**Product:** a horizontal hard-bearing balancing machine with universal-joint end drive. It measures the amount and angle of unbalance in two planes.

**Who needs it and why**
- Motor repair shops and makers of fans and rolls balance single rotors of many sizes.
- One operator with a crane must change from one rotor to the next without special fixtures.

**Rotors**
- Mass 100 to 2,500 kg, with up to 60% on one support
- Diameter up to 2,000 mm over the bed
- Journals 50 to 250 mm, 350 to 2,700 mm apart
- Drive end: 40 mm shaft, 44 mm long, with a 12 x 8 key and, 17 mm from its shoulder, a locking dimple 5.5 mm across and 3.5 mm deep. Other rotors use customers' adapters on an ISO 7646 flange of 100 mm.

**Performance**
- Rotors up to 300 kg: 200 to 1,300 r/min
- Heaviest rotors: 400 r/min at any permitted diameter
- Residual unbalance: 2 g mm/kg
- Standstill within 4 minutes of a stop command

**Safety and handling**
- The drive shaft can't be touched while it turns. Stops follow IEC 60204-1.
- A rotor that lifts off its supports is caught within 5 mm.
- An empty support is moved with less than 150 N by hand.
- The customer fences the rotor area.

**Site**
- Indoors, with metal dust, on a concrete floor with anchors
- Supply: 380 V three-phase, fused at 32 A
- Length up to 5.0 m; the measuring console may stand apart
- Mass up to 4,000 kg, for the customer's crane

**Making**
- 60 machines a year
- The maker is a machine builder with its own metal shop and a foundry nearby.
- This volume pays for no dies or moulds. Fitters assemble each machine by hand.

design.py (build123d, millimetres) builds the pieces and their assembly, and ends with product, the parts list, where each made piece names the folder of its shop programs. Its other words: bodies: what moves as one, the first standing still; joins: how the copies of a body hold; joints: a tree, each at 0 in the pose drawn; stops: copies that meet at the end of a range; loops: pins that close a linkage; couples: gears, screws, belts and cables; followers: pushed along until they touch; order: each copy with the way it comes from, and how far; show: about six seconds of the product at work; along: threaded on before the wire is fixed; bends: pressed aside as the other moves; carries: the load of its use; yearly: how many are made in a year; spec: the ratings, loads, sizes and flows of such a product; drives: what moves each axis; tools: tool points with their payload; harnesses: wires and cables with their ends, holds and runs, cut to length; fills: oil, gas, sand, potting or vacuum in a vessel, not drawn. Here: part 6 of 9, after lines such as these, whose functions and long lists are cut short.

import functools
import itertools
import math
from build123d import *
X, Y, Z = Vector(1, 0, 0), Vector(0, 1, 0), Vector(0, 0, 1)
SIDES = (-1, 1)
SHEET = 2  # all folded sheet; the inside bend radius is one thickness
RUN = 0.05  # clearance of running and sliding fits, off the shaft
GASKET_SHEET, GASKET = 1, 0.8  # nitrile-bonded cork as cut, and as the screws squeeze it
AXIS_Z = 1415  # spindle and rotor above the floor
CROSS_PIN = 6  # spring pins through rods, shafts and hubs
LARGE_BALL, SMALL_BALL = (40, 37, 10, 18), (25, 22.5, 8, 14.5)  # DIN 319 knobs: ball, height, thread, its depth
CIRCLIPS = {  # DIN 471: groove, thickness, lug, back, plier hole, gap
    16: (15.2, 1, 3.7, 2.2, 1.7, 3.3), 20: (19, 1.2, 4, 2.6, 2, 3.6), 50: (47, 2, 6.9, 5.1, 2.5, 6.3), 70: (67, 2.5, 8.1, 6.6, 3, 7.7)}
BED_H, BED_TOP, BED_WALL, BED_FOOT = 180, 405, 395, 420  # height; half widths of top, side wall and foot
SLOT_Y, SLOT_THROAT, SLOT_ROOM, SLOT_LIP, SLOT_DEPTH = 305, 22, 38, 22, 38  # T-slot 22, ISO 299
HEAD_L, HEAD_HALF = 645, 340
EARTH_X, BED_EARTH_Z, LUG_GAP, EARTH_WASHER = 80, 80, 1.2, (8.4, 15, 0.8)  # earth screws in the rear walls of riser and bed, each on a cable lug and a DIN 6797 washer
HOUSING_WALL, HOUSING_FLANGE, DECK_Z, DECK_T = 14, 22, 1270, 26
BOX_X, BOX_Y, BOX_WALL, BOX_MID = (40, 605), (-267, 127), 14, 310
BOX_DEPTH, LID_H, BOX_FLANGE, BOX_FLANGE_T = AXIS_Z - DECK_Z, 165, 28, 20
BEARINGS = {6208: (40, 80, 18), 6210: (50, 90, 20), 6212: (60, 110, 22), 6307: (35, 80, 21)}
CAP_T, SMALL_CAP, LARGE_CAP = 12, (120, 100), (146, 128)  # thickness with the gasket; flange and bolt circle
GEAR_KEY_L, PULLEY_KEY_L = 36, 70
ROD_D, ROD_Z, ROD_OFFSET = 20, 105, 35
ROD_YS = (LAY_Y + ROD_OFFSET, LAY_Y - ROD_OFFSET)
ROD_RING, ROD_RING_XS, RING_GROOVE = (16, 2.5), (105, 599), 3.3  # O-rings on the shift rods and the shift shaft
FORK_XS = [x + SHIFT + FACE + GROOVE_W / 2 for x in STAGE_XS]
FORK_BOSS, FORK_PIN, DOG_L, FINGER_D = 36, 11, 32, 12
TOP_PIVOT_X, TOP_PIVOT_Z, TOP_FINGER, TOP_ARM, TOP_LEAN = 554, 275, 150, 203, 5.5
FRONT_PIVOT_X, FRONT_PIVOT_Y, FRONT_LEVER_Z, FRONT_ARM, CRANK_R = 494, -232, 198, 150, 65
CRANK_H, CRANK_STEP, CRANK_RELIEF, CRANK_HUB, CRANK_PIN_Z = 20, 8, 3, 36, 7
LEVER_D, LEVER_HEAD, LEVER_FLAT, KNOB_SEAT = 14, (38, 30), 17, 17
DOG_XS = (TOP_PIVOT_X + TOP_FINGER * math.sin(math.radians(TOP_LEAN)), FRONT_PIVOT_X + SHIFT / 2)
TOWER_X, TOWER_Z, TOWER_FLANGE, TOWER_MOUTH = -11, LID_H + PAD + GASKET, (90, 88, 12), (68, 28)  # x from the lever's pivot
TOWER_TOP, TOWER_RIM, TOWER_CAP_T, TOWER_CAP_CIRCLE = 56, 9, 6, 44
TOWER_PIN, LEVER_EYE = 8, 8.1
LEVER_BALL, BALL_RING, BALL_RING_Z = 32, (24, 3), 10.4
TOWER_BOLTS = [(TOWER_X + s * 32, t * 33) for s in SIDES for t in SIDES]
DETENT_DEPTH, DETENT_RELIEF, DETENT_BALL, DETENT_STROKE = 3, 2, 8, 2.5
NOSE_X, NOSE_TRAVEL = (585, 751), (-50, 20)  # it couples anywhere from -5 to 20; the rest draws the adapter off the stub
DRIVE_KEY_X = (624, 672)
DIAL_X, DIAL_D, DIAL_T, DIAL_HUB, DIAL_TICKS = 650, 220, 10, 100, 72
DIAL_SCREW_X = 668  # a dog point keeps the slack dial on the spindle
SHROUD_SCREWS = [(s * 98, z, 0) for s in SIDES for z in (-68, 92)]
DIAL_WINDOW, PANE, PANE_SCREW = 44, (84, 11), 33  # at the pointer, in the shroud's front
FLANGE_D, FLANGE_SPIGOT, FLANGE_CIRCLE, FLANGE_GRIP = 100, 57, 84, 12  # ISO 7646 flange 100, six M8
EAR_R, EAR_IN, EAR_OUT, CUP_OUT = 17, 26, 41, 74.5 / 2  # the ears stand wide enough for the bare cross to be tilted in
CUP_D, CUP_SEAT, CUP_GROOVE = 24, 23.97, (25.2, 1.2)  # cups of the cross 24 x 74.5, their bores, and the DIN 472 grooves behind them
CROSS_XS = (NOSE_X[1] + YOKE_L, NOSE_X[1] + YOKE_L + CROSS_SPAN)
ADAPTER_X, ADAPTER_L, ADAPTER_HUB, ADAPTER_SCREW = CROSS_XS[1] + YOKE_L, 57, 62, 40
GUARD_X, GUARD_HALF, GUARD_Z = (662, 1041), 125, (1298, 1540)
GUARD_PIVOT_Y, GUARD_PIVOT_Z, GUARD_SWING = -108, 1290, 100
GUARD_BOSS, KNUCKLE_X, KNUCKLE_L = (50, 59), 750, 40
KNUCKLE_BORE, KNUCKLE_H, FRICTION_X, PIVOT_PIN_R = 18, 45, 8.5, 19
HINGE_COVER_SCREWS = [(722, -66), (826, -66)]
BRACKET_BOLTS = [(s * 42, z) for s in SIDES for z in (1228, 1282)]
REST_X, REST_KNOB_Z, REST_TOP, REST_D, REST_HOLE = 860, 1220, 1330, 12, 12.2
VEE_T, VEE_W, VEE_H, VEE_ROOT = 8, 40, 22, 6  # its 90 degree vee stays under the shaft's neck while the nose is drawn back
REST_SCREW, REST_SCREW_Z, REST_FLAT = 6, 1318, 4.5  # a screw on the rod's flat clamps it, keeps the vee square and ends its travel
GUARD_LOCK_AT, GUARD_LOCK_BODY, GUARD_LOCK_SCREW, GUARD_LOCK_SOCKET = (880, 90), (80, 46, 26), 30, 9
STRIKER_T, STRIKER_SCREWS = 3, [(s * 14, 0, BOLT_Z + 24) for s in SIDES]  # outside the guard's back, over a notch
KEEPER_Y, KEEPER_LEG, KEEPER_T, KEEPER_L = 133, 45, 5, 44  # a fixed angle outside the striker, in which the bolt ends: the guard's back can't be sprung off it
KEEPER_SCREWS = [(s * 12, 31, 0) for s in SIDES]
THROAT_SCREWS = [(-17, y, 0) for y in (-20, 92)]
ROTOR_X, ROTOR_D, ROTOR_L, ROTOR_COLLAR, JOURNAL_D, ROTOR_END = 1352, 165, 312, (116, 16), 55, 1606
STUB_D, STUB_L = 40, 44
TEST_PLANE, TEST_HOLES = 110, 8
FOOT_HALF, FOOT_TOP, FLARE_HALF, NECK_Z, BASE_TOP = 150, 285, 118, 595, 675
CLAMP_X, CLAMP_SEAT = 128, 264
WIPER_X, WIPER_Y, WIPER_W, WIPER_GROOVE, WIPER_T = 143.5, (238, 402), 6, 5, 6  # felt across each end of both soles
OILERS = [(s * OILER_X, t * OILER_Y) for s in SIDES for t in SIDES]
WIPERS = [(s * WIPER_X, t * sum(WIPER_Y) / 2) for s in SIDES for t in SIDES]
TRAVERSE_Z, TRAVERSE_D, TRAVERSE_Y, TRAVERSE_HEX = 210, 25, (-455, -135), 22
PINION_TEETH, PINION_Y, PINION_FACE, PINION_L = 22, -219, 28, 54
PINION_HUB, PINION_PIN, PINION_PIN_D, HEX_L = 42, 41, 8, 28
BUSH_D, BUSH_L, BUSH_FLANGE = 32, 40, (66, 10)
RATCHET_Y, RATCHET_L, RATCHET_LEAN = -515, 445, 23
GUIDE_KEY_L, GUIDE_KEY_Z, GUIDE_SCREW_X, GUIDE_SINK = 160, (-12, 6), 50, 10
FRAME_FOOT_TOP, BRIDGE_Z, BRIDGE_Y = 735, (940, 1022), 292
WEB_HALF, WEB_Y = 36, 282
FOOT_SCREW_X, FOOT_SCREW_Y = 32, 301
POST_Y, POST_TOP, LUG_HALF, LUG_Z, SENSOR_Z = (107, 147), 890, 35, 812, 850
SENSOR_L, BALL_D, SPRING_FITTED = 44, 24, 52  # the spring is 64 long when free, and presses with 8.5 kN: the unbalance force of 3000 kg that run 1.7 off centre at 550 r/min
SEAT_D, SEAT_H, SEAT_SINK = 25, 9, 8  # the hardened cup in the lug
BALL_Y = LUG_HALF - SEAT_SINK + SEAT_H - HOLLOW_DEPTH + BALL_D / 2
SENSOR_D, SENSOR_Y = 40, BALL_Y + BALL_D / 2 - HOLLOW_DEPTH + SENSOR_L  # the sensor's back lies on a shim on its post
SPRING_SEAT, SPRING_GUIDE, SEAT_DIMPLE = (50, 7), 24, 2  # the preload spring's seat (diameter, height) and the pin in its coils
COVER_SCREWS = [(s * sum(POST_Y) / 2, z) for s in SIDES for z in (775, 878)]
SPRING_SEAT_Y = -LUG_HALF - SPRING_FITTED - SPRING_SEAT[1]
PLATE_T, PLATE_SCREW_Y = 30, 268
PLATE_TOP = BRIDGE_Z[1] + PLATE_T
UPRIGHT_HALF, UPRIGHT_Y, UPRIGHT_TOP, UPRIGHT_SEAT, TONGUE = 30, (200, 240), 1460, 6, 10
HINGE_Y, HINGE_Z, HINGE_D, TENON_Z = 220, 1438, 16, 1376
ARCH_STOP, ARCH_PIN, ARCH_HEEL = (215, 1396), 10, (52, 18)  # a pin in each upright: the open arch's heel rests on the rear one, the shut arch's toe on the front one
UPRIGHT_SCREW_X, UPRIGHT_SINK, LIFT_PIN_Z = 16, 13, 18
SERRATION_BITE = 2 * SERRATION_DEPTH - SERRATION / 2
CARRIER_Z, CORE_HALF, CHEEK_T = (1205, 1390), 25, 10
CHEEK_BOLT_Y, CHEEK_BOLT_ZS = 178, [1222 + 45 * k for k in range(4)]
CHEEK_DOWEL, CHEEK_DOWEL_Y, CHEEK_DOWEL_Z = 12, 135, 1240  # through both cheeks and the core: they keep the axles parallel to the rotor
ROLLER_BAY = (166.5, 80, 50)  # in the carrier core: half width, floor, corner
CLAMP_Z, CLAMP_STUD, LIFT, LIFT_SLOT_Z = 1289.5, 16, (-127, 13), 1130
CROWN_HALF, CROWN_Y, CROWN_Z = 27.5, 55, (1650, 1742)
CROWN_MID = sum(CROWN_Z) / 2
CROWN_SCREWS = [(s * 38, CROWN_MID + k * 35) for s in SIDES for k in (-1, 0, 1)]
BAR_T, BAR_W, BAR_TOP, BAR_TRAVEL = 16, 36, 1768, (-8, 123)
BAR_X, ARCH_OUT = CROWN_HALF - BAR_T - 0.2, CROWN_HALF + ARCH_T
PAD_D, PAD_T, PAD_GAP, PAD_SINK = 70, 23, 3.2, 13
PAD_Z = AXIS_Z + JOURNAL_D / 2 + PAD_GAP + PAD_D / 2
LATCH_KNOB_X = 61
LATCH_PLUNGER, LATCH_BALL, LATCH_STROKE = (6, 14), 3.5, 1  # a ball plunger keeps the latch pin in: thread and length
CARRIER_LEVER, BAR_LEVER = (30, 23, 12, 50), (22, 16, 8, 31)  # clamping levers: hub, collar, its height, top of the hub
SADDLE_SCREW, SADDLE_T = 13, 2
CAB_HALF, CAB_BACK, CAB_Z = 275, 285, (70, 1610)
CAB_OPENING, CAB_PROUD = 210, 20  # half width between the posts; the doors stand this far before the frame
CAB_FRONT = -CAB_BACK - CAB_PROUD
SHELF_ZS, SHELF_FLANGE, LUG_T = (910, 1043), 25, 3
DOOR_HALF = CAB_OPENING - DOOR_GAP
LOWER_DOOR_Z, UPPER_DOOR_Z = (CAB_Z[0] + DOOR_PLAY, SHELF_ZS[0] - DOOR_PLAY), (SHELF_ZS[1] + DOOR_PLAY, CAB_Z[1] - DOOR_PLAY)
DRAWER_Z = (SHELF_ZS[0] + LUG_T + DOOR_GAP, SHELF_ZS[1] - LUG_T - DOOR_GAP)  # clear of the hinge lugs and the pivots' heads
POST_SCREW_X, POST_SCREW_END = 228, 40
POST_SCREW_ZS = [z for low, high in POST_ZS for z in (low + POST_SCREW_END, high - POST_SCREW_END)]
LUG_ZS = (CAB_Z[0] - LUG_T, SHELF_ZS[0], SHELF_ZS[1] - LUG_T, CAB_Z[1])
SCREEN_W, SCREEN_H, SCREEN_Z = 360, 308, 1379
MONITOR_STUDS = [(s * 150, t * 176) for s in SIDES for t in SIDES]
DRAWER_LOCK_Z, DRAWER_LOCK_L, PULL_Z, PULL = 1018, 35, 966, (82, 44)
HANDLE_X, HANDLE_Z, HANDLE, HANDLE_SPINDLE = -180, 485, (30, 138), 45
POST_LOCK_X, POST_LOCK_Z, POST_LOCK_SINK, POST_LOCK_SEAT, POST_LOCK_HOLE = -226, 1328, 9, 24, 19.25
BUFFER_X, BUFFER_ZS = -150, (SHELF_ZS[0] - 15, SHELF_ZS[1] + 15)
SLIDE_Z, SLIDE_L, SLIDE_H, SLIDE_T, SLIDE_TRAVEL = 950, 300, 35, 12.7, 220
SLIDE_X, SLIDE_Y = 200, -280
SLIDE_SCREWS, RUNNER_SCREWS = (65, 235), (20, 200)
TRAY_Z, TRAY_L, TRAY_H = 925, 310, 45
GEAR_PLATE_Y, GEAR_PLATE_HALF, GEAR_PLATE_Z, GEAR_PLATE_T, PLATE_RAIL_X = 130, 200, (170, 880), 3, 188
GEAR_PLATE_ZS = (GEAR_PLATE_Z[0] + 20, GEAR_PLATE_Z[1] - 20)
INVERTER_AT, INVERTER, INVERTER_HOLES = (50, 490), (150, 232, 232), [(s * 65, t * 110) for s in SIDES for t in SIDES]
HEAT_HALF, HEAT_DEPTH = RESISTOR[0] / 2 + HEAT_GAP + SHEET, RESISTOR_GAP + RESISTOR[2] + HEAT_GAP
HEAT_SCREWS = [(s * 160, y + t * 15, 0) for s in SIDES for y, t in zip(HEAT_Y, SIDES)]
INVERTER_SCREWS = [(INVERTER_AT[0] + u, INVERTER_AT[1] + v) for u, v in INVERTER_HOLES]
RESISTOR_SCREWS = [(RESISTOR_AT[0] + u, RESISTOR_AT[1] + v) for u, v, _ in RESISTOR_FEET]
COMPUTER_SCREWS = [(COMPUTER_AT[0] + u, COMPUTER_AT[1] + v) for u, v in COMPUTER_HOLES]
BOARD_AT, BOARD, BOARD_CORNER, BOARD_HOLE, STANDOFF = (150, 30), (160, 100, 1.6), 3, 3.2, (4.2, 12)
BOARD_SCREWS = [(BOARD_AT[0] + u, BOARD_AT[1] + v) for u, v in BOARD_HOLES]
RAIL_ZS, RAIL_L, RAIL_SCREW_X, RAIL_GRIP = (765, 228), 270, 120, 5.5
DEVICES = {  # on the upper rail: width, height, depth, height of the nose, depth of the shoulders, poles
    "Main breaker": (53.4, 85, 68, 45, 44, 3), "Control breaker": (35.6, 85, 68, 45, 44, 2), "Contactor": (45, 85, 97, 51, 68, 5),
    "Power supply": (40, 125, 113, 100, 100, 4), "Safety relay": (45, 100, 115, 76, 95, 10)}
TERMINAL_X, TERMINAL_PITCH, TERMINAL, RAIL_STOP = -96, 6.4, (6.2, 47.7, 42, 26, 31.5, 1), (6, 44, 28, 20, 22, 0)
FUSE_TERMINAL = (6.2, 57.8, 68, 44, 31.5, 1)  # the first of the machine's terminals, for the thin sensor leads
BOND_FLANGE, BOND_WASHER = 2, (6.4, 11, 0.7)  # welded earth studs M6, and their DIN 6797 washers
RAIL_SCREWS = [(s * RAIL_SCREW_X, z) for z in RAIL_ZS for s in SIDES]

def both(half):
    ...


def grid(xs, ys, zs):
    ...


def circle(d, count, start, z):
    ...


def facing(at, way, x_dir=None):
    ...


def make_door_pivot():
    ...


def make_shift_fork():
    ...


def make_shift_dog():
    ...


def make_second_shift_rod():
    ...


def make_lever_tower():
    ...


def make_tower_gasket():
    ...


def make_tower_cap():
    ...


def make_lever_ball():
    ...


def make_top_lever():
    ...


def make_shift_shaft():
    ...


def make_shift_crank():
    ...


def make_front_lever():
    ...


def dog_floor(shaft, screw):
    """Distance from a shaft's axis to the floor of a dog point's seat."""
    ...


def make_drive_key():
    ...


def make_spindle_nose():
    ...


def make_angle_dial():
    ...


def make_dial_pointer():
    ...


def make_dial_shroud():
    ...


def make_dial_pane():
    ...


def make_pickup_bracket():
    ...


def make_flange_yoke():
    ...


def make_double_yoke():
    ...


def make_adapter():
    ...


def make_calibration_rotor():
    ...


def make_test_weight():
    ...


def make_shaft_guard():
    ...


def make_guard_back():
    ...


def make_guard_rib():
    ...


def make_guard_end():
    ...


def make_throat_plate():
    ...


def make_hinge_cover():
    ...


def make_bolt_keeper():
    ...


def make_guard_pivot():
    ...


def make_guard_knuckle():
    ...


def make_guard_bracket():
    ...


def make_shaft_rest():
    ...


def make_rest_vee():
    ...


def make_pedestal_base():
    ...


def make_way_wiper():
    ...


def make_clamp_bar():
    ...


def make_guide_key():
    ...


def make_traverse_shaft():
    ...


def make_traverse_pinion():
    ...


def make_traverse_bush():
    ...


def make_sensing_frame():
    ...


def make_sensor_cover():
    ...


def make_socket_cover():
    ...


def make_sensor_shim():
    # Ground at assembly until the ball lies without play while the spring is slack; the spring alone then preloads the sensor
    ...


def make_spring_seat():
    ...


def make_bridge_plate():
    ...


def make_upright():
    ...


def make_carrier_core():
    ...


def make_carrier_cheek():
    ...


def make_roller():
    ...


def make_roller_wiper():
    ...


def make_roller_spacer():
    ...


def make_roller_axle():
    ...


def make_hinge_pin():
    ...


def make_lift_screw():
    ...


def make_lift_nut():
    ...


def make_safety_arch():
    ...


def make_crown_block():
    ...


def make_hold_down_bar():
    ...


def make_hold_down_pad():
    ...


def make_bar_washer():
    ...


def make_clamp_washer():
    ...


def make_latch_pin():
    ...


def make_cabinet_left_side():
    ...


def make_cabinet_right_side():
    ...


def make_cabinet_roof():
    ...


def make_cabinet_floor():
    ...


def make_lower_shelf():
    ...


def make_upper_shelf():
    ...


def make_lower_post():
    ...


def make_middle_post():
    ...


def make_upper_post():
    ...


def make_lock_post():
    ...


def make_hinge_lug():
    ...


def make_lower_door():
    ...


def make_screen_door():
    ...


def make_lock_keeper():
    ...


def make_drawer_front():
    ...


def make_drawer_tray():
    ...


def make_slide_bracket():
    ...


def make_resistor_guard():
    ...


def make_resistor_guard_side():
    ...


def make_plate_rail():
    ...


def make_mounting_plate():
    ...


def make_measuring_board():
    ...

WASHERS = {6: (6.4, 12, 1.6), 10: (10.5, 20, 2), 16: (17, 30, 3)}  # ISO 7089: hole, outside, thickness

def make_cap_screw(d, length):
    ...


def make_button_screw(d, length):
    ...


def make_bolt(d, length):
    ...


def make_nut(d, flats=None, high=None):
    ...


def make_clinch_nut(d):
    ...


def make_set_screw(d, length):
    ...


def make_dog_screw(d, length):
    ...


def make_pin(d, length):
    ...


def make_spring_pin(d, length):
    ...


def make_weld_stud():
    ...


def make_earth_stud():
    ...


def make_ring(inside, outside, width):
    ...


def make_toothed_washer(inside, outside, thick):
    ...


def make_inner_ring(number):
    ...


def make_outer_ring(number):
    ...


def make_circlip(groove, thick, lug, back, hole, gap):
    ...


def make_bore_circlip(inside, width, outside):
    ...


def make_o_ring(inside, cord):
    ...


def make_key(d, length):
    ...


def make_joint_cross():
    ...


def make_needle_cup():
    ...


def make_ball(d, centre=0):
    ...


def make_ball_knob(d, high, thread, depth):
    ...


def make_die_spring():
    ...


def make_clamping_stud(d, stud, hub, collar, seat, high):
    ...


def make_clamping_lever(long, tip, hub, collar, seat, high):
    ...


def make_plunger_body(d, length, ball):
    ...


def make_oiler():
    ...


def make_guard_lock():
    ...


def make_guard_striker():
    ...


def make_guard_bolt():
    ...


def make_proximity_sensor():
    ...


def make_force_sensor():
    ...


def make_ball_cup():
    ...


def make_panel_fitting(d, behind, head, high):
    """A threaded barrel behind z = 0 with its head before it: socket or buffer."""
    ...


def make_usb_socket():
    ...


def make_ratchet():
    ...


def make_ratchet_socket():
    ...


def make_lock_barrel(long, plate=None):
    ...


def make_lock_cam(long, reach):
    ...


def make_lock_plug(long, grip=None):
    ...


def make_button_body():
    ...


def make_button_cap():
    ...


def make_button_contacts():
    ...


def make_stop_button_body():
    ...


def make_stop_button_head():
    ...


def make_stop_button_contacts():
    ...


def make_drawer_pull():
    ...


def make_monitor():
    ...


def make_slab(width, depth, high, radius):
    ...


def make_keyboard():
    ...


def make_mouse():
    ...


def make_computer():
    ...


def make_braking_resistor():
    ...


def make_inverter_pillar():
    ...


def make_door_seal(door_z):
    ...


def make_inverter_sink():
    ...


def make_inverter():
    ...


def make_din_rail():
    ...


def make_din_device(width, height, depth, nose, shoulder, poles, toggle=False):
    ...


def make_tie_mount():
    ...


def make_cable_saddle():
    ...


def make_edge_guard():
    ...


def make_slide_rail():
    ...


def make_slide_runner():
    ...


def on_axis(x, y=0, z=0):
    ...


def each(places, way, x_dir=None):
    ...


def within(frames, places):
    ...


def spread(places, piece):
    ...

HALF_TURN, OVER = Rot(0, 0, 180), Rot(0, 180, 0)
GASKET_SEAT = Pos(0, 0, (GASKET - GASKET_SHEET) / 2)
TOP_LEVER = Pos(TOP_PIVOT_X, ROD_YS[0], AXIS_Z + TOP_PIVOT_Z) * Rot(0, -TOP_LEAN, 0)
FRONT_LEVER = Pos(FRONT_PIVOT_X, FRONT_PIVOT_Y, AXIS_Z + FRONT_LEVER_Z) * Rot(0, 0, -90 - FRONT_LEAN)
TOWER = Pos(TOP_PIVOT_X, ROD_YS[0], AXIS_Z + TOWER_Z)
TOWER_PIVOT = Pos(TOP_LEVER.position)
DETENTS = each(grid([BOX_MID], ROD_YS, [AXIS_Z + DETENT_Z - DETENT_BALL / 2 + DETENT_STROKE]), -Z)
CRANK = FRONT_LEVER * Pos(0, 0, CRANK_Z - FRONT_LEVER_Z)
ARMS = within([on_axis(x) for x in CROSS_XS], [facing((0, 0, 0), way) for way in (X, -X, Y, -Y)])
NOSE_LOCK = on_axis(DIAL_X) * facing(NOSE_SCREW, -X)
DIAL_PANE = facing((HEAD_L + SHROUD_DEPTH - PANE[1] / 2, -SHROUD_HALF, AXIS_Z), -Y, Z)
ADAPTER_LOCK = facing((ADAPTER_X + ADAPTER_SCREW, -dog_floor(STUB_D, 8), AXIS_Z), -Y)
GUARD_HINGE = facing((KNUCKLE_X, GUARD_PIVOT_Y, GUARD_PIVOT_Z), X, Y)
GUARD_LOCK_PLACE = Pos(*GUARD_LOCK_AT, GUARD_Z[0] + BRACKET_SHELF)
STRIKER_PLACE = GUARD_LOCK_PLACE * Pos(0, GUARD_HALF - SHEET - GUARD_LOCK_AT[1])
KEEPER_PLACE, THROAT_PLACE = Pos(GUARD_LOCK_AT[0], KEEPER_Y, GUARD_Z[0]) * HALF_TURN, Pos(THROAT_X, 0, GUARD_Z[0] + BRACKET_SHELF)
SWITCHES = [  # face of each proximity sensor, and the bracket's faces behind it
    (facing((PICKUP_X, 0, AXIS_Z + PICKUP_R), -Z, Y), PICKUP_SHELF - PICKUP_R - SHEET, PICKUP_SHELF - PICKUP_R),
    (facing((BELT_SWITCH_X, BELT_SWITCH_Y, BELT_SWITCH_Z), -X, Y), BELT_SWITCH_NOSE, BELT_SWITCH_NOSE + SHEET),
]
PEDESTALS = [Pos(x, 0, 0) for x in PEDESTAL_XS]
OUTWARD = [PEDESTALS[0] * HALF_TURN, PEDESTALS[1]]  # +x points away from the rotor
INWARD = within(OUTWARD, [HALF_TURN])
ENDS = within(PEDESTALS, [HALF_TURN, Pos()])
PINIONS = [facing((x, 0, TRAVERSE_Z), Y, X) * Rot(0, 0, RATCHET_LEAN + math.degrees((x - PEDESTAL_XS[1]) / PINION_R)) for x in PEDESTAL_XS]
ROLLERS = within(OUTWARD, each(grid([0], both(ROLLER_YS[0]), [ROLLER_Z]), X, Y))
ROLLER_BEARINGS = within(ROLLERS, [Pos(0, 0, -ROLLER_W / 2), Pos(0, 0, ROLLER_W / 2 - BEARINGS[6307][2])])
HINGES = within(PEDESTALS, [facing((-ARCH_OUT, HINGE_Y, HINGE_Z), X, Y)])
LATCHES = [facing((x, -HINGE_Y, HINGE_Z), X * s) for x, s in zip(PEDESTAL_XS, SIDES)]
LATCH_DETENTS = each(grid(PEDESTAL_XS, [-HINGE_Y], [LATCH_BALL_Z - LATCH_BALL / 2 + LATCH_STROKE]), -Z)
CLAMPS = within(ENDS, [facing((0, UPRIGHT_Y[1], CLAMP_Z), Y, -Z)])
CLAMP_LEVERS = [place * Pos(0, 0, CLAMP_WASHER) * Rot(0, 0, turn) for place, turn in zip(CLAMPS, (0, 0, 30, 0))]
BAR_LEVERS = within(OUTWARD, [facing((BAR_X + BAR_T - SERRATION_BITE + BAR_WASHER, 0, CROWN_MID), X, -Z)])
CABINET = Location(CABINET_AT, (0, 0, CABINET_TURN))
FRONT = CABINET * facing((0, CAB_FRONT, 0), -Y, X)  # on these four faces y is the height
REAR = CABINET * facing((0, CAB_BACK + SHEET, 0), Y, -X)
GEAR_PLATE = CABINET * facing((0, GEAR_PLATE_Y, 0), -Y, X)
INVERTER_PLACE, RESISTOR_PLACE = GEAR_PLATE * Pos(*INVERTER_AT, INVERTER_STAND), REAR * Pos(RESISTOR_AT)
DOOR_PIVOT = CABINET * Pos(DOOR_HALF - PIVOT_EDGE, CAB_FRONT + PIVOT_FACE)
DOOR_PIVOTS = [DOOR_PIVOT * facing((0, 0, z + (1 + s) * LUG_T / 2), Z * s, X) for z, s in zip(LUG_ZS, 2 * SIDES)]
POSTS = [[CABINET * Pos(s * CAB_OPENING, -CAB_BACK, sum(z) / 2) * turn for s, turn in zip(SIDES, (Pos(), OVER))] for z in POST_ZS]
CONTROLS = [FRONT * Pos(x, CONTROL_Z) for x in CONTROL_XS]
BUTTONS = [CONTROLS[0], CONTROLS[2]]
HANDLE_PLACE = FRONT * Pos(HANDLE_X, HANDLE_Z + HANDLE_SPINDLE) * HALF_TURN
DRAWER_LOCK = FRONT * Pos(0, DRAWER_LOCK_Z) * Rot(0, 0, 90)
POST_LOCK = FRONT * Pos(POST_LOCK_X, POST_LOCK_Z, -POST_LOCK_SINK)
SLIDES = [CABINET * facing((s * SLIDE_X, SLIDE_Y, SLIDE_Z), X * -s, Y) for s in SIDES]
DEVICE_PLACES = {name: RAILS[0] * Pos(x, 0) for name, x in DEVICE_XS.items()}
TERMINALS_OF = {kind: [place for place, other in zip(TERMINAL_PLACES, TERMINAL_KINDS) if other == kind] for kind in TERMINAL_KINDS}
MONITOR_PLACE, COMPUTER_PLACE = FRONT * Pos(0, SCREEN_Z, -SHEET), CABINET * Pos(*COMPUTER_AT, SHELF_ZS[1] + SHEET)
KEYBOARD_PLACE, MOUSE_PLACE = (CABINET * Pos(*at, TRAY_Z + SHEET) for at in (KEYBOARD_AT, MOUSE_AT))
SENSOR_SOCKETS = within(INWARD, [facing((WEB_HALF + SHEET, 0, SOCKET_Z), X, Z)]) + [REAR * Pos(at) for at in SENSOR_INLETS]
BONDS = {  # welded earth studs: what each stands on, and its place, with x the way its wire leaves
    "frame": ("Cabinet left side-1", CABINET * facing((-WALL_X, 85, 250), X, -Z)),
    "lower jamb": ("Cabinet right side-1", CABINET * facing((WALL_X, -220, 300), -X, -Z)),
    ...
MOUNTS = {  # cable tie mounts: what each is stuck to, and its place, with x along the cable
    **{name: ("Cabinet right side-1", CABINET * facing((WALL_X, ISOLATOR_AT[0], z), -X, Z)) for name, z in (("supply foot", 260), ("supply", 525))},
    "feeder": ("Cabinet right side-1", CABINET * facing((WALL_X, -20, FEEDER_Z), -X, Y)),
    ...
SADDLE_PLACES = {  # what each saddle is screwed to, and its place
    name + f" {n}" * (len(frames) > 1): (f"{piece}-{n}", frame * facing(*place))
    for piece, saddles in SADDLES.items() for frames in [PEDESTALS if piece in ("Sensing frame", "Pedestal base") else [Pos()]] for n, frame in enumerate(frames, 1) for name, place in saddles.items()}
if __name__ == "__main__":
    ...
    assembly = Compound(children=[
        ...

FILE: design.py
        on_axis(0, ROD_YS[1], ROD_Z) * make_second_shift_rod(),  # Second shift rod-1
        *spread([*[on_axis(x, y, ROD_Z) for x, y in zip(ROD_RING_XS, ROD_YS)], Pos(FRONT_PIVOT_X, FRONT_PIVOT_Y, AXIS_Z + LID_H)], make_o_ring(*ROD_RING)),  # Shift O-ring
        *spread([facing((x, y, AXIS_Z + ROD_Z), X * s, Y * s) for x, y, s in zip(FORK_XS, ROD_YS, SIDES)], make_shift_fork()),  # Shift fork
        *spread([on_axis(x, y, ROD_Z) for x, y in zip(DOG_XS, ROD_YS)], make_shift_dog()),  # Shift dog
        *spread([Pos(x + s * FORK_PIN, y, AXIS_Z + ROD_Z + 15) for x, y, s in zip(FORK_XS, ROD_YS, SIDES)], make_spring_pin(CROSS_PIN, 30)),  # Fork pin
        *spread([Pos(x, y, AXIS_Z + ROD_Z + 12) for x, y in zip(DOG_XS, ROD_YS)], make_spring_pin(CROSS_PIN, 28)),  # Dog pin
        *spread(DETENTS, make_plunger_body(12, 22, DETENT_BALL)),  # Detent plunger
        *spread(DETENTS, make_ball(DETENT_BALL, DETENT_STROKE - DETENT_BALL / 2)),  # Detent ball
        TOWER * Pos(0, 0, -GASKET) * GASKET_SEAT * make_tower_gasket(),  # Tower gasket-1
        TOWER * make_lever_tower(),  # Lever tower-1
        *spread([TOWER * Pos(*at, TOWER_FLANGE[2]) for at in TOWER_BOLTS], make_cap_screw(8, 25)),  # Tower screw
        TOP_LEVER * facing((0, -27.5, 0), Y) * make_pin(TOWER_PIN, 55),  # Tower pin-1
        TOWER_PIVOT * Pos(0, 0, BALL_RING_Z) * make_o_ring(*BALL_RING),  # Tower O-ring-1
        TOWER_PIVOT * Pos(0, 0, TOWER_RIM) * make_tower_cap(),  # Tower cap-1
        *spread([TOWER_PIVOT * Pos(at) for at in circle(TOWER_CAP_CIRCLE, 4, 45, TOWER_RIM + TOWER_CAP_T)], make_cap_screw(4, 12)),  # Tower cap screw
        TOP_LEVER * make_lever_ball(),  # Lever ball-1
        TOP_LEVER * make_top_lever(),  # Top lever-1
        FRONT_LEVER * make_shift_shaft(),  # Shift shaft-1
        CRANK * make_shift_crank(),  # Shift crank-1
        CRANK * facing((0, 17.5, CRANK_PIN_Z), Y) * make_spring_pin(CROSS_PIN, 35),  # Crank cross pin-1
        CRANK * Pos(-CRANK_R, 0, -10) * make_pin(FINGER_D, 26),  # Crank pin-1
        FRONT_LEVER * facing((0, 0, 0), X) * make_front_lever(),  # Front lever-1
        *spread([TOP_LEVER * Pos(0, 0, TOP_ARM - KNOB_SEAT), FRONT_LEVER * facing((FRONT_ARM - KNOB_SEAT, 0, 0), X)], make_ball_knob(*LARGE_BALL)),  # Lever knob
        on_axis(0) * make_spindle_nose(),  # Spindle nose-1
        on_axis(sum(DRIVE_KEY_X) / 2) * make_drive_key(),  # Drive key-1
        on_axis(DIAL_X) * make_angle_dial(),  # Angle dial-1
        NOSE_LOCK * make_cap_screw(8, 35),  # Nose lock screw-1
        facing((DIAL_SCREW_X, 0, AXIS_Z - dog_floor(BEARINGS[6212][0], 10)), -Z) * make_dog_screw(10, 20),  # Dial screw-1
        Pos(HEAD_L, 0, AXIS_Z) * Rot(90, 0, 0) * Pos(0, 0, DIAL_D / 2 + 2) * make_dial_pointer(),  # Dial pointer-1
        on_axis(HEAD_L) * make_dial_shroud(),  # Dial shroud-1
        *spread(within([on_axis(HEAD_L + SHEET)], each(SHROUD_SCREWS, Z)), make_button_screw(4, 8)),  # Shroud screw
        *spread(within([on_axis(HEAD_L - SHEET)], each(SHROUD_SCREWS, -Z)), make_clinch_nut(4)),  # Shroud nut
        DIAL_PANE * make_dial_pane(),  # Dial pane-1
        *spread([DIAL_PANE * Pos(x, 0, SHEET) for x in both(PANE_SCREW)], make_button_screw(3, 5)),  # Pane screw
        Pos(BOX_X[1] + CAP_T, 0, AXIS_Z) * make_pickup_bracket(),  # Pickup bracket-1
        SWITCHES[0][0] * make_proximity_sensor(),  # Phase pickup-1
        SWITCHES[1][0] * make_proximity_sensor(),  # Interlock switch-1
        *spread([place * Pos(0, 0, z) for place, near, far in SWITCHES for z in (-near, -far - 4)], make_nut(12, 17, 4)),  # Sensor nut
        *spread([on_axis(NOSE_X[1]), facing((ADAPTER_X, 0, AXIS_Z), -X, Y)], make_flange_yoke()),  # Flange yoke
        facing((CROSS_XS[0], 0, AXIS_Z), X, Z) * make_double_yoke(),  # Double yoke-1
        *spread([on_axis(x) for x in CROSS_XS], make_joint_cross()),  # Joint cross
        *spread(within(ARMS, [facing((0, 0, CUP_OUT), -Z)]), make_needle_cup()),  # Needle cup
        *spread(within(ARMS, [Pos(0, 0, CUP_OUT)]), make_bore_circlip(21, *reversed(CUP_GROOVE))),  # Cup circlip
        *spread(within([facing((NOSE_X[1], 0, AXIS_Z), -X, Y), on_axis(ADAPTER_X)], each(circle(FLANGE_CIRCLE, 6, 30, FLANGE_GRIP), Z)), make_cap_screw(8, 22)),  # Flange screw
        on_axis(ADAPTER_X) * make_adapter(),  # Adapter-1
        ADAPTER_LOCK * make_dog_screw(8, 14),  # Adapter screw-1
        on_axis(ROTOR_X) * make_calibration_rotor(),  # Calibration rotor-1
        on_axis(ADAPTER_X + ADAPTER_L - STUB_L / 2) * make_key(STUB_D, GEAR_KEY_L),  # Rotor key-1
        facing((ROTOR_X - TEST_PLANE, 0, AXIS_Z - ROTOR_D / 2), -Z) * make_test_weight(),  # Test weight-1
        Pos(GUARD_X[0], 0, GUARD_Z[0]) * make_shaft_guard(),  # Shaft guard-1
        Pos(GUARD_X[0], GUARD_HALF - SHEET, GUARD_Z[0]) * make_guard_back(),  # Guard back-1
        STRIKER_PLACE * make_guard_striker(),  # Guard striker-1
        *spread(within([STRIKER_PLACE * Pos(0, STRIKER_T)], each(STRIKER_SCREWS, Y)), make_button_screw(5, 10)),  # Striker screw
        *spread(within([STRIKER_PLACE * Pos(0, -SHEET)], each(STRIKER_SCREWS, -Y)), make_clinch_nut(5)),  # Striker nut
        Pos(KNUCKLE_X + KNUCKLE_L, 0, GUARD_Z[0]) * make_guard_rib(),  # Guard rib-1
        Pos(GUARD_X[1] - SHEET, 0, GUARD_Z[0]) * make_guard_end(),  # Guard end-1
        THROAT_PLACE * make_throat_plate(),  # Throat plate-1
        *spread(within([THROAT_PLACE * Pos(0, 0, SHEET)], each(THROAT_SCREWS, Z)), make_button_screw(5, 10)),  # Throat plate screw
        KEEPER_PLACE * make_bolt_keeper(),  # Bolt keeper-1
        *spread(within([KEEPER_PLACE * Pos(0, 0, -KEEPER_T)], each(KEEPER_SCREWS, -Z)), make_cap_screw(6, 14)),  # Keeper screw
        Pos(0, 0, GUARD_Z[0]) * make_hinge_cover(),  # Hinge cover-1
        *spread(each([(*at, GUARD_Z[0] - SHEET) for at in HINGE_COVER_SCREWS], -Z), make_button_screw(5, 10)),  # Hinge cover screw
        facing((HEAD_L, GUARD_PIVOT_Y, GUARD_PIVOT_Z), X, Y) * make_guard_pivot(),  # Guard pivot-1
        facing((HEAD_L - HOUSING_WALL, GUARD_PIVOT_Y, GUARD_PIVOT_Z), -X, Y) * make_nut(16, 24, 8),  # Guard pivot nut-1
        facing((HEAD_L + 10, GUARD_PIVOT_Y - PIVOT_PIN_R, GUARD_PIVOT_Z), X, Y) * make_spring_pin(CROSS_PIN, 20),  # Guard pivot pin-1
        GUARD_HINGE * make_guard_knuckle(),  # Guard knuckle-1
        GUARD_HINGE * facing((0, (KNUCKLE_BORE - RUN) / 2 + 32, FRICTION_X), Y) * make_set_screw(10, 32),  # Guard friction screw-1
        facing((KNUCKLE_X + KNUCKLE_L / 2, GUARD_PIVOT_Y + 14, GUARD_PIVOT_Z), Y, Z) * make_spring_pin(CROSS_PIN, 20),  # Guard stop pin-1
        Pos(HEAD_L, 0, GUARD_Z[0]) * make_guard_bracket(),  # Guard bracket-1
        *spread(each([(HEAD_L + 12, y, z) for y, z in BRACKET_BOLTS], X), make_cap_screw(10, 25)),  # Bracket screw
        GUARD_LOCK_PLACE * make_guard_lock(),  # Guard lock-1
        GUARD_LOCK_PLACE * make_guard_bolt(),  # Guard lock bolt-1
        *spread([GUARD_LOCK_PLACE * Pos(x, 0, GUARD_LOCK_BODY[2]) for x in both(GUARD_LOCK_SCREW)], make_cap_screw(5, 35)),  # Guard lock screw
        Pos(REST_X, 0, REST_KNOB_Z) * make_shaft_rest(),  # Shaft rest-1
        facing((REST_X - VEE_T / 2, 0, REST_TOP), X, Y) * make_rest_vee(),  # Rest vee-1
        facing((REST_X, -REST_FLAT - 16, REST_SCREW_Z), -Y) * make_cap_screw(REST_SCREW, 16),  # Rest screw-1
        facing((REST_X, 0, REST_KNOB_Z + 11), -Z) * make_ball_knob(*SMALL_BALL),  # Rest knob-1
        *spread(within(PEDESTALS, [Pos(0, 0, BED_H)]), make_pedestal_base()),  # Pedestal base
        *spread(within(PEDESTALS, [Pos(*at, BED_H + WIPER_GROOVE - WIPER_T) for at in WIPERS]), make_way_wiper()),  # Way wiper
        *spread(within(PEDESTALS, [Pos(*at, FOOT_TOP) for at in OILERS]), make_oiler()),  # Way oiler
        *spread(within(PEDESTALS, each(grid([0], both(SLOT_Y), [BED_H - SLOT_LIP]), Z, X)), make_clamp_bar()),  # Clamp bar
        *spread(within(PEDESTALS, each(grid(both(CLAMP_X), both(SLOT_Y), [CLAMP_SEAT]), Z)), make_cap_screw(20, 120)),  # Pedestal clamp screw
        *spread(within(PEDESTALS, [Pos(0, -SLOT_Y, BED_H)]), make_guide_key()),  # Guide key
        *spread(within(PEDESTALS, each(grid(both(GUIDE_SCREW_X), [-SLOT_Y], [BED_H + GUIDE_KEY_Z[0] + GUIDE_SINK]), -Z)), make_cap_screw(8, 22)),  # Guide key screw
        *spread(PINIONS, make_traverse_shaft()),  # Traverse shaft
        *spread(within(PINIONS, [Pos(0, 0, PINION_Y)]), make_traverse_pinion()),  # Traverse pinion
        *spread(within(PINIONS, [facing((0, 20, PINION_Y + PINION_PIN), Y)]), make_spring_pin(PINION_PIN_D, 40)),  # Pinion pin
        *spread(within(PINIONS, [Pos(0, 0, -BED_TOP)]), make_traverse_bush()),  # Traverse bush
        *spread(within(PINIONS, [Pos(0, 0, TRAVERSE_Y[1] - 25)]), make_ring(TRAVERSE_D, BUSH_D, 25)),  # Inner bush

        PINIONS[1] * Pos(0, 0, RATCHET_Y) * make_ratchet(),  # Ratchet-1
        PINIONS[1] * Pos(0, 0, RATCHET_Y) * make_ratchet_socket(),  # Ratchet socket-1
        *spread(within(PEDESTALS, [Pos(0, 0, BASE_TOP)]), make_sensing_frame()),  # Sensing frame
        *spread(within(PEDESTALS, each(grid(both(FOOT_SCREW_X), both(FOOT_SCREW_Y), [FRAME_FOOT_TOP]), Z)), make_cap_screw(16, 90)),  # Frame screw
        *spread(within(PEDESTALS, [facing((0, SENSOR_Y, SENSOR_Z), -Y)]), make_force_sensor()),  # Force sensor
        *spread(within(PEDESTALS, [facing((0, SENSOR_Y, SENSOR_Z), Y)]), make_sensor_shim()),  # Sensor shim
        *spread(within(PEDESTALS, [facing((0, POST_Y[1], SENSOR_Z), Y)]), make_cap_screw(10, 60)),  # Sensor screw
        *spread(within(PEDESTALS, [facing((0, LUG_HALF - SEAT_SINK, SENSOR_Z), Y)]), make_ball_cup()),  # Ball cup
        *spread(within(PEDESTALS, [facing((0, BALL_Y, SENSOR_Z), Y)]), make_ball(BALL_D)),  # Contact ball
        *spread(within(PEDESTALS, [facing((0, -LUG_HALF, SENSOR_Z), -Y)]), make_die_spring()),  # Preload spring
        *spread(within(PEDESTALS, [facing((0, SPRING_SEAT_Y, SENSOR_Z), Y)]), make_spring_seat()),  # Spring seat
        *spread(within(PEDESTALS, [facing((0, SPRING_SEAT_Y + SEAT_DIMPLE - 70, SENSOR_Z), -Y)]), make_bolt(16, 70)),  # Preload screw
        *spread(within(PEDESTALS, [facing((0, -POST_Y[1], SENSOR_Z), -Y)]), make_nut(16, 24, 8)),  # Preload nut
        *spread(within(OUTWARD, [facing((WEB_HALF, 0, SENSOR_Z), X, Y)]), make_sensor_cover()),  # Sensor cover
        *spread(within(INWARD, [facing((WEB_HALF, 0, SENSOR_Z), X, Y)]), make_socket_cover()),  # Socket cover
        *spread(within(ENDS, each([(WEB_HALF + SHEET, y, z) for y, z in COVER_SCREWS], X)), make_button_screw(5, 10)),  # Cover screw
        *spread(SENSOR_SOCKETS, make_panel_fitting(12, 12, 17, 14)),  # Sensor socket
        *spread(within(SENSOR_SOCKETS, [Pos(0, 0, -SHEET - 4)]), make_nut(12, 17, 4)),  # Socket nut
        *spread(within(PEDESTALS, [Pos(0, 0, BRIDGE_Z[1])]), make_bridge_plate()),  # Bridge plate
        *spread(within(PEDESTALS, each(grid(both(FOOT_SCREW_X), both(PLATE_SCREW_Y), [PLATE_TOP]), Z)), make_cap_screw(16, 55)),  # Bridge screw
        *spread(within(ENDS, [Pos(0, HINGE_Y, PLATE_TOP - UPRIGHT_SEAT)]), make_upright()),  # Upright
        *spread(within(ENDS, each(grid(both(UPRIGHT_SCREW_X), [HINGE_Y], [BRIDGE_Z[1] + UPRIGHT_SINK]), -Z)), make_cap_screw(12, 35)),  # Upright screw
        *spread(within(PEDESTALS, [Pos(0, 0, BRIDGE_Z[1])]), make_lift_nut()),  # Lift nut
        *spread(within(PEDESTALS, [Pos(0, 0, CARRIER_Z[0])]), make_lift_screw()),  # Lift screw
        *spread(within(PEDESTALS, [facing((CORE_HALF, 0, CARRIER_Z[0] + LIFT_PIN_Z), X)]), make_spring_pin(CROSS_PIN, 2 * CORE_HALF)),  # Lift screw pin
        *spread(within(PEDESTALS, [Pos(0, 0, CARRIER_Z[0])]), make_carrier_core()),  # Carrier core
        *spread(within(ENDS, [Pos(CORE_HALF, 0, CARRIER_Z[0])]), make_carrier_cheek()),  # Carrier cheek
        *spread(within(ENDS, each(grid([CORE_HALF + CHEEK_T], both(CHEEK_BOLT_Y), CHEEK_BOLT_ZS), X)), make_bolt(10, 30)),  # Cheek bolt
        *spread(within(PEDESTALS, each(grid([-CORE_HALF - CHEEK_T], both(CHEEK_DOWEL_Y), [CHEEK_DOWEL_Z]), X)), make_pin(CHEEK_DOWEL, 2 * (CORE_HALF + CHEEK_T))),  # Cheek dowel
        *spread(CLAMPS, make_clamp_washer()),  # Clamp washer
        *spread(CLAMP_LEVERS, make_clamping_stud(CLAMP_STUD, 80, *CARRIER_LEVER)),  # Carrier clamp stud
        *spread(CLAMP_LEVERS, make_clamping_lever(108, 62, *CARRIER_LEVER)),  # Carrier clamp lever
        *spread(ROLLERS, make_roller()),  # Roller
        *spread(within(PEDESTALS, [Pos(0, 0, CARRIER_Z[0] + ROLLER_BAY[1])]), make_roller_wiper()),  # Roller wiper
        *spread(ROLLER_BEARINGS, make_inner_ring(6307)),  # Roller bearing inner
        *spread(ROLLER_BEARINGS, make_outer_ring(6307)),  # Roller bearing outer
        *spread(within(ROLLERS, [OVER, Pos()]), make_roller_spacer()),  # Roller spacer
        *spread(within(ROLLERS, [Pos(0, 0, -CORE_HALF - CHEEK_T)]), make_roller_axle()),  # Roller axle
        *spread(within(ROLLERS, [Pos(0, 0, CORE_HALF + CHEEK_T)]), make_circlip(*CIRCLIPS[20])),  # Axle circlip
        *spread(within(PEDESTALS, each(grid([-ARCH_OUT, CROWN_HALF], [0], [HINGE_Z]), X, Y)), make_safety_arch()),  # Safety arch
        *spread(within(OUTWARD, [Pos(0, 0, CROWN_MID)]), make_crown_block()),  # Crown block
        *spread(within(ENDS, each([(ARCH_OUT, y, z) for y, z in CROWN_SCREWS], X)), make_cap_screw(10, 25)),  # Crown screw
        *spread(HINGES, make_hinge_pin()),  # Hinge pin
        *spread(within(HINGES, [Pos(0, 0, 2 * ARCH_OUT)]), make_circlip(*CIRCLIPS[HINGE_D])),  # Hinge circlip
        *spread(within(ENDS, [facing((35, *ARCH_STOP), X, Y)]), make_spring_pin(ARCH_PIN, 70)),  # Arch stop pin
        *spread(LATCHES, make_latch_pin()),  # Latch pin
        *spread(within(LATCHES, [Pos(0, 0, LATCH_KNOB_X - 11)]), make_ball_knob(*SMALL_BALL)),  # Latch knob
        *spread(LATCH_DETENTS, make_plunger_body(*LATCH_PLUNGER, LATCH_BALL)),  # Latch plunger
        *spread(LATCH_DETENTS, make_ball(LATCH_BALL, LATCH_STROKE - LATCH_BALL / 2)),  # Latch ball
        *spread(within(OUTWARD, [Pos(BAR_X, 0, PAD_Z)]), make_hold_down_bar()),  # Hold-down bar
        *spread(within(OUTWARD, [facing((BAR_X, 0, PAD_Z), -X)]), make_hold_down_pad()),  # Hold-down pad
        *spread(within(OUTWARD, [facing((BAR_X - PAD_T + PAD_SINK, 0, PAD_Z), -X)]), make_ring(*WASHERS[10])),  # Pad washer
        *spread(within(OUTWARD, [facing((BAR_X - PAD_T + PAD_SINK - WASHERS[10][2], 0, PAD_Z), -X)]), make_cap_screw(10, 25)),  # Pad screw
        *spread(within(OUTWARD, [Pos(BAR_X + BAR_T - SERRATION_BITE, 0, CROWN_MID)]), make_bar_washer()),  # Bar washer
        *spread(BAR_LEVERS, make_clamping_stud(10, 40, *BAR_LEVER)),  # Bar clamp stud
        *spread(BAR_LEVERS, make_clamping_lever(78, 47, *BAR_LEVER)),  # Bar clamp lever
        CABINET * Pos(0, 0, CAB_Z[0]) * make_cabinet_left_side(),  # Cabinet left side-1
        CABINET * Pos(0, 0, CAB_Z[0]) * make_cabinet_right_side(),  # Cabinet right side-1
        CABINET * Pos(0, 0, CAB_Z[0]) * OVER * make_cabinet_floor(),  # Cabinet floor-1
        CABINET * Pos(0, 0, CAB_Z[1]) * make_cabinet_roof(),  # Cabinet roof-1
        CABINET * Pos(0, 0, SHELF_ZS[0]) * make_lower_shelf(),  # Lower shelf-1
        CABINET * Pos(0, 0, SHELF_ZS[1]) * OVER * make_upper_shelf(),  # Upper shelf-1
        *spread([CABINET * Pos(0, 0, z) for z in (SHELF_ZS[0], SHELF_ZS[1] + SHEET)], make_edge_guard()),  # Edge guard
        *spread([place for _, place in BONDS.values()], make_earth_stud()),  # Bonding stud
        *spread([place * Pos(0, 0, BOND_FLANGE + LUG_GAP) for _, place in BONDS.values()], make_toothed_washer(*BOND_WASHER)),  # Toothed washer
        *spread([place * Pos(0, 0, BOND_FLANGE + LUG_GAP + BOND_WASHER[2]) for _, place in BONDS.values()], make_nut(6)),  # Bonding nut
        *spread([place for _, place in MOUNTS.values()], make_tie_mount()),  # Tie mount
        *spread([place for _, place in SADDLE_PLACES.values()], make_cable_saddle()),  # Cable saddle
        *spread([place * Pos(SADDLE_SCREW, 0, SADDLE_T) for _, place in SADDLE_PLACES.values()], make_button_screw(4, 10)),  # Saddle screw
        *spread([DOOR_PIVOT * Pos(0, 0, z) for z in LUG_ZS], make_hinge_lug()),  # Hinge lug
        *spread(DOOR_PIVOTS, make_door_pivot()),  # Door pivot
        *spread(POSTS[0], make_lower_post()),  # Lower post
        *spread(POSTS[1], make_middle_post()),  # Middle post
        POSTS[2][0] * make_lock_post(),  # Lock post-1
        POSTS[2][1] * make_upper_post(),  # Upper post-1
        *spread(within([CABINET], each(grid(both(POST_SCREW_X), [SHEET - CAB_BACK], POST_SCREW_ZS), Y)), make_button_screw(5, 10)),  # Post screw
        *spread([FRONT * Pos(BUFFER_X, z, -CAB_PROUD - SHEET) for z in BUFFER_ZS], make_panel_fitting(4, 8, 15, CAB_PROUD)),  # Door buffer
        *spread([CABINET * facing((BUFFER_X, 2 * SHEET - CAB_BACK, z), Y) for z in BUFFER_ZS], make_clinch_nut(4)),  # Buffer nut
        FRONT * Pos(0, 0, -CAB_PROUD - SHEET) * make_door_seal(LOWER_DOOR_Z),  # Lower door seal-1
        FRONT * Pos(0, 0, -CAB_PROUD - SHEET) * make_door_seal(UPPER_DOOR_Z),  # Screen door seal-1
        FRONT * Pos(0, sum(LOWER_DOOR_Z) / 2) * make_lower_door(),  # Lower door-1
        HANDLE_PLACE * make_lock_barrel(CAB_PROUD + SHEET, HANDLE),  # Door handle plate-1
        HANDLE_PLACE * make_lock_plug(CAB_PROUD + SHEET, (both(10), (-14, 102), 11)),  # Door handle-1
        HANDLE_PLACE * make_lock_cam(CAB_PROUD + SHEET, 42),  # Door handle cam-1
        HANDLE_PLACE * Pos(0, 0, -SHEET - 3) * make_nut(19, 22, 3),  # Door handle nut-1
        FRONT * Pos(0, sum(UPPER_DOOR_Z) / 2) * make_screen_door(),  # Screen door-1
        CABINET * facing((SHEET - DOOR_HALF, CAB_FRONT, POST_LOCK_Z), X, Y) * make_lock_keeper(),  # Lock keeper-1
        POST_LOCK * make_lock_barrel(20),  # Post lock barrel-1
        POST_LOCK * make_lock_plug(20),  # Post lock plug-1
        POST_LOCK * make_lock_cam(20, 30),  # Post lock cam-1
        POST_LOCK * Pos(0, 0, POST_LOCK_SINK - CAB_PROUD - SHEET - 3) * make_nut(19, 22, 3),  # Post lock nut-1
        MONITOR_PLACE * make_monitor(),  # Monitor-1
        MONITOR_PLACE * Pos(0, 0, -2) * make_slab(335, 281, 2, 1),  # Monitor screen-1
        *spread([FRONT * facing((u, SCREEN_Z + v, -SHEET), -Z) for u, v in MONITOR_STUDS], make_weld_stud()),  # Monitor stud
        *spread([FRONT * facing((u, SCREEN_Z + v, -2 * SHEET), -Z) for u, v in MONITOR_STUDS], make_nut(4)),  # Monitor nut
        *spread(BUTTONS, make_button_body()),  # Button body
        *spread(BUTTONS, make_button_cap()),  # Button cap
        *spread(BUTTONS, make_button_contacts()),  # Button contacts
        CONTROLS[3] * make_stop_button_body(),  # Stop button body-1
        CONTROLS[3] * make_stop_button_head(),  # Stop button head-1
        CONTROLS[3] * make_stop_button_contacts(),  # Stop button contacts-1
        CONTROLS[1] * make_usb_socket(),  # USB socket-1
        *spread(within(CONTROLS, [Pos(0, 0, -SHEET - 5)]), make_nut(22, 27, 5)),  # Bezel nut
        FRONT * Pos(0, sum(DRAWER_Z) / 2) * make_drawer_front(),  # Drawer front-1
        CABINET * Pos(0, CAB_FRONT + SHEET, TRAY_Z) * make_drawer_tray(),  # Drawer tray-1
        FRONT * Pos(0, PULL_Z) * make_drawer_pull(),  # Drawer pull-1
        DRAWER_LOCK * make_lock_barrel(DRAWER_LOCK_L),  # Drawer lock barrel-1
        DRAWER_LOCK * make_lock_plug(DRAWER_LOCK_L),  # Drawer lock plug-1
        DRAWER_LOCK * make_lock_cam(DRAWER_LOCK_L, 40),  # Drawer lock cam-1
        DRAWER_LOCK * Pos(0, 0, -SHEET - 3) * make_nut(19, 22, 3),  # Drawer lock nut-1
        *spread([CABINET * facing((s * SLIDE_X, SLIDE_Y + SLIDE_L / 2, SHELF_ZS[0]), Z, X * s) for s in SIDES], make_slide_bracket()),  # Slide bracket
        *spread(SLIDES, make_slide_rail()),  # Slide rail
        *spread(SLIDES, make_slide_runner()),  # Slide runner
        *spread(within(SLIDES, each(grid(SLIDE_SCREWS, [0], [-SHEET]), -Z)), make_button_screw(4, 6)),  # Slide screw
        *spread(within(SLIDES, each(grid(RUNNER_SCREWS, [0], [SLIDE_T + SHEET]), Z)), make_button_screw(4, 6)),  # Runner screw
        KEYBOARD_PLACE * make_keyboard(),  # Keyboard-1
        MOUSE_PLACE * make_mouse(),  # Mouse-1
        COMPUTER_PLACE * make_computer(),  # Computer-1
        *spread([CABINET * Pos(*at, SHELF_ZS[1] + SHEET + 3) for at in COMPUTER_SCREWS], make_button_screw(5, 10)),  # Computer screw
        *spread([CABINET * facing((*at, SHELF_ZS[1]), -Z) for at in COMPUTER_SCREWS], make_clinch_nut(5)),  # Computer nut
        *spread([CABINET * Pos(*at, SHELF_ZS[1]) for at in BOARD_SCREWS], make_ring(3, *STANDOFF)),  # Standoff
        CABINET * Pos(*BOARD_AT, SHELF_ZS[1] + STANDOFF[1]) * make_measuring_board(),  # Measuring board-1
        *spread([CABINET * Pos(*at, SHELF_ZS[1] + STANDOFF[1] + BOARD[2]) for at in BOARD_SCREWS], make_button_screw(3, 6)),  # Board screw
        GEAR_PLATE * make_mounting_plate(),  # Mounting plate-1
        *spread([GEAR_PLATE * Pos(x, 0, -GEAR_PLATE_T) for x in both(PLATE_RAIL_X)], make_plate_rail()),  # Plate rail
        *spread(within([GEAR_PLATE], each(grid(both(PLATE_RAIL_X), GEAR_PLATE_ZS, [-GEAR_PLATE_T - SHEET]), -Z)), make_clinch_nut(6)),  # Plate rail nut
        *spread(within([GEAR_PLATE], each(grid(both(PLATE_RAIL_X), GEAR_PLATE_ZS, [0]), Z)), make_button_screw(6, 12)),  # Mounting plate screw
        INVERTER_PLACE * make_inverter_sink(),  # Inverter sink-1
        INVERTER_PLACE * make_inverter(),  # Inverter-1
        *spread([GEAR_PLATE * Pos(at) for at in INVERTER_SCREWS], make_inverter_pillar()),  # Inverter pillar
        *spread([INVERTER_PLACE * Pos(*at, 3) for at in INVERTER_HOLES], make_button_screw(4, 10)),  # Inverter screw
        RESISTOR_PLACE * make_braking_resistor(),  # Braking resistor-1
        *spread([REAR * facing((*at, -SHEET), -Z) for at in RESISTOR_SCREWS], make_button_screw(6, 12)),  # Resistor screw
        RESISTOR_PLACE * make_resistor_guard(),  # Resistor guard-1
        *spread([RESISTOR_PLACE * Pos(x, 0) for x in both(HEAT_HALF - SHEET / 2)], make_resistor_guard_side()),  # Resistor guard side
        *spread(within([RESISTOR_PLACE * Pos(0, 0, SHEET)], each(HEAT_SCREWS, Z)), make_button_screw(5, 10)),  # Resistor guard screw
        *spread(within([RESISTOR_PLACE * Pos(0, 0, -SHEET)], each(HEAT_SCREWS, -Z)), make_clinch_nut(5)),  # Resistor guard nut
        *spread([GEAR_PLATE * Pos(0, z) for z in RAIL_ZS], make_din_rail()),  # DIN rail
        *spread([GEAR_PLATE * Pos(*at, 1) for at in RAIL_SCREWS], make_button_screw(5, 10)),  # DIN rail screw
        DEVICE_PLACES["Main breaker"] * make_din_device(*DEVICES["Main breaker"], toggle=True),  # Main breaker-1
        DEVICE_PLACES["Control breaker"] * make_din_device(*DEVICES["Control breaker"], toggle=True),  # Control breaker-1
        DEVICE_PLACES["Contactor"] * make_din_device(*DEVICES["Contactor"]),  # Contactor-1
        DEVICE_PLACES["Safety relay"] * make_din_device(*DEVICES["Safety relay"]),  # Safety relay-1
        DEVICE_PLACES["Power supply"] * make_din_device(*DEVICES["Power supply"]),  # Power supply-1
        *spread(TERMINALS_OF["Earth terminal"], make_din_device(*TERMINAL)),  # Earth terminal
        *spread(TERMINALS_OF["Terminal"], make_din_device(*TERMINAL)),  # Terminal
        TERMINALS_OF["Fuse terminal"][0] * make_din_device(*FUSE_TERMINAL),  # Fuse terminal-1
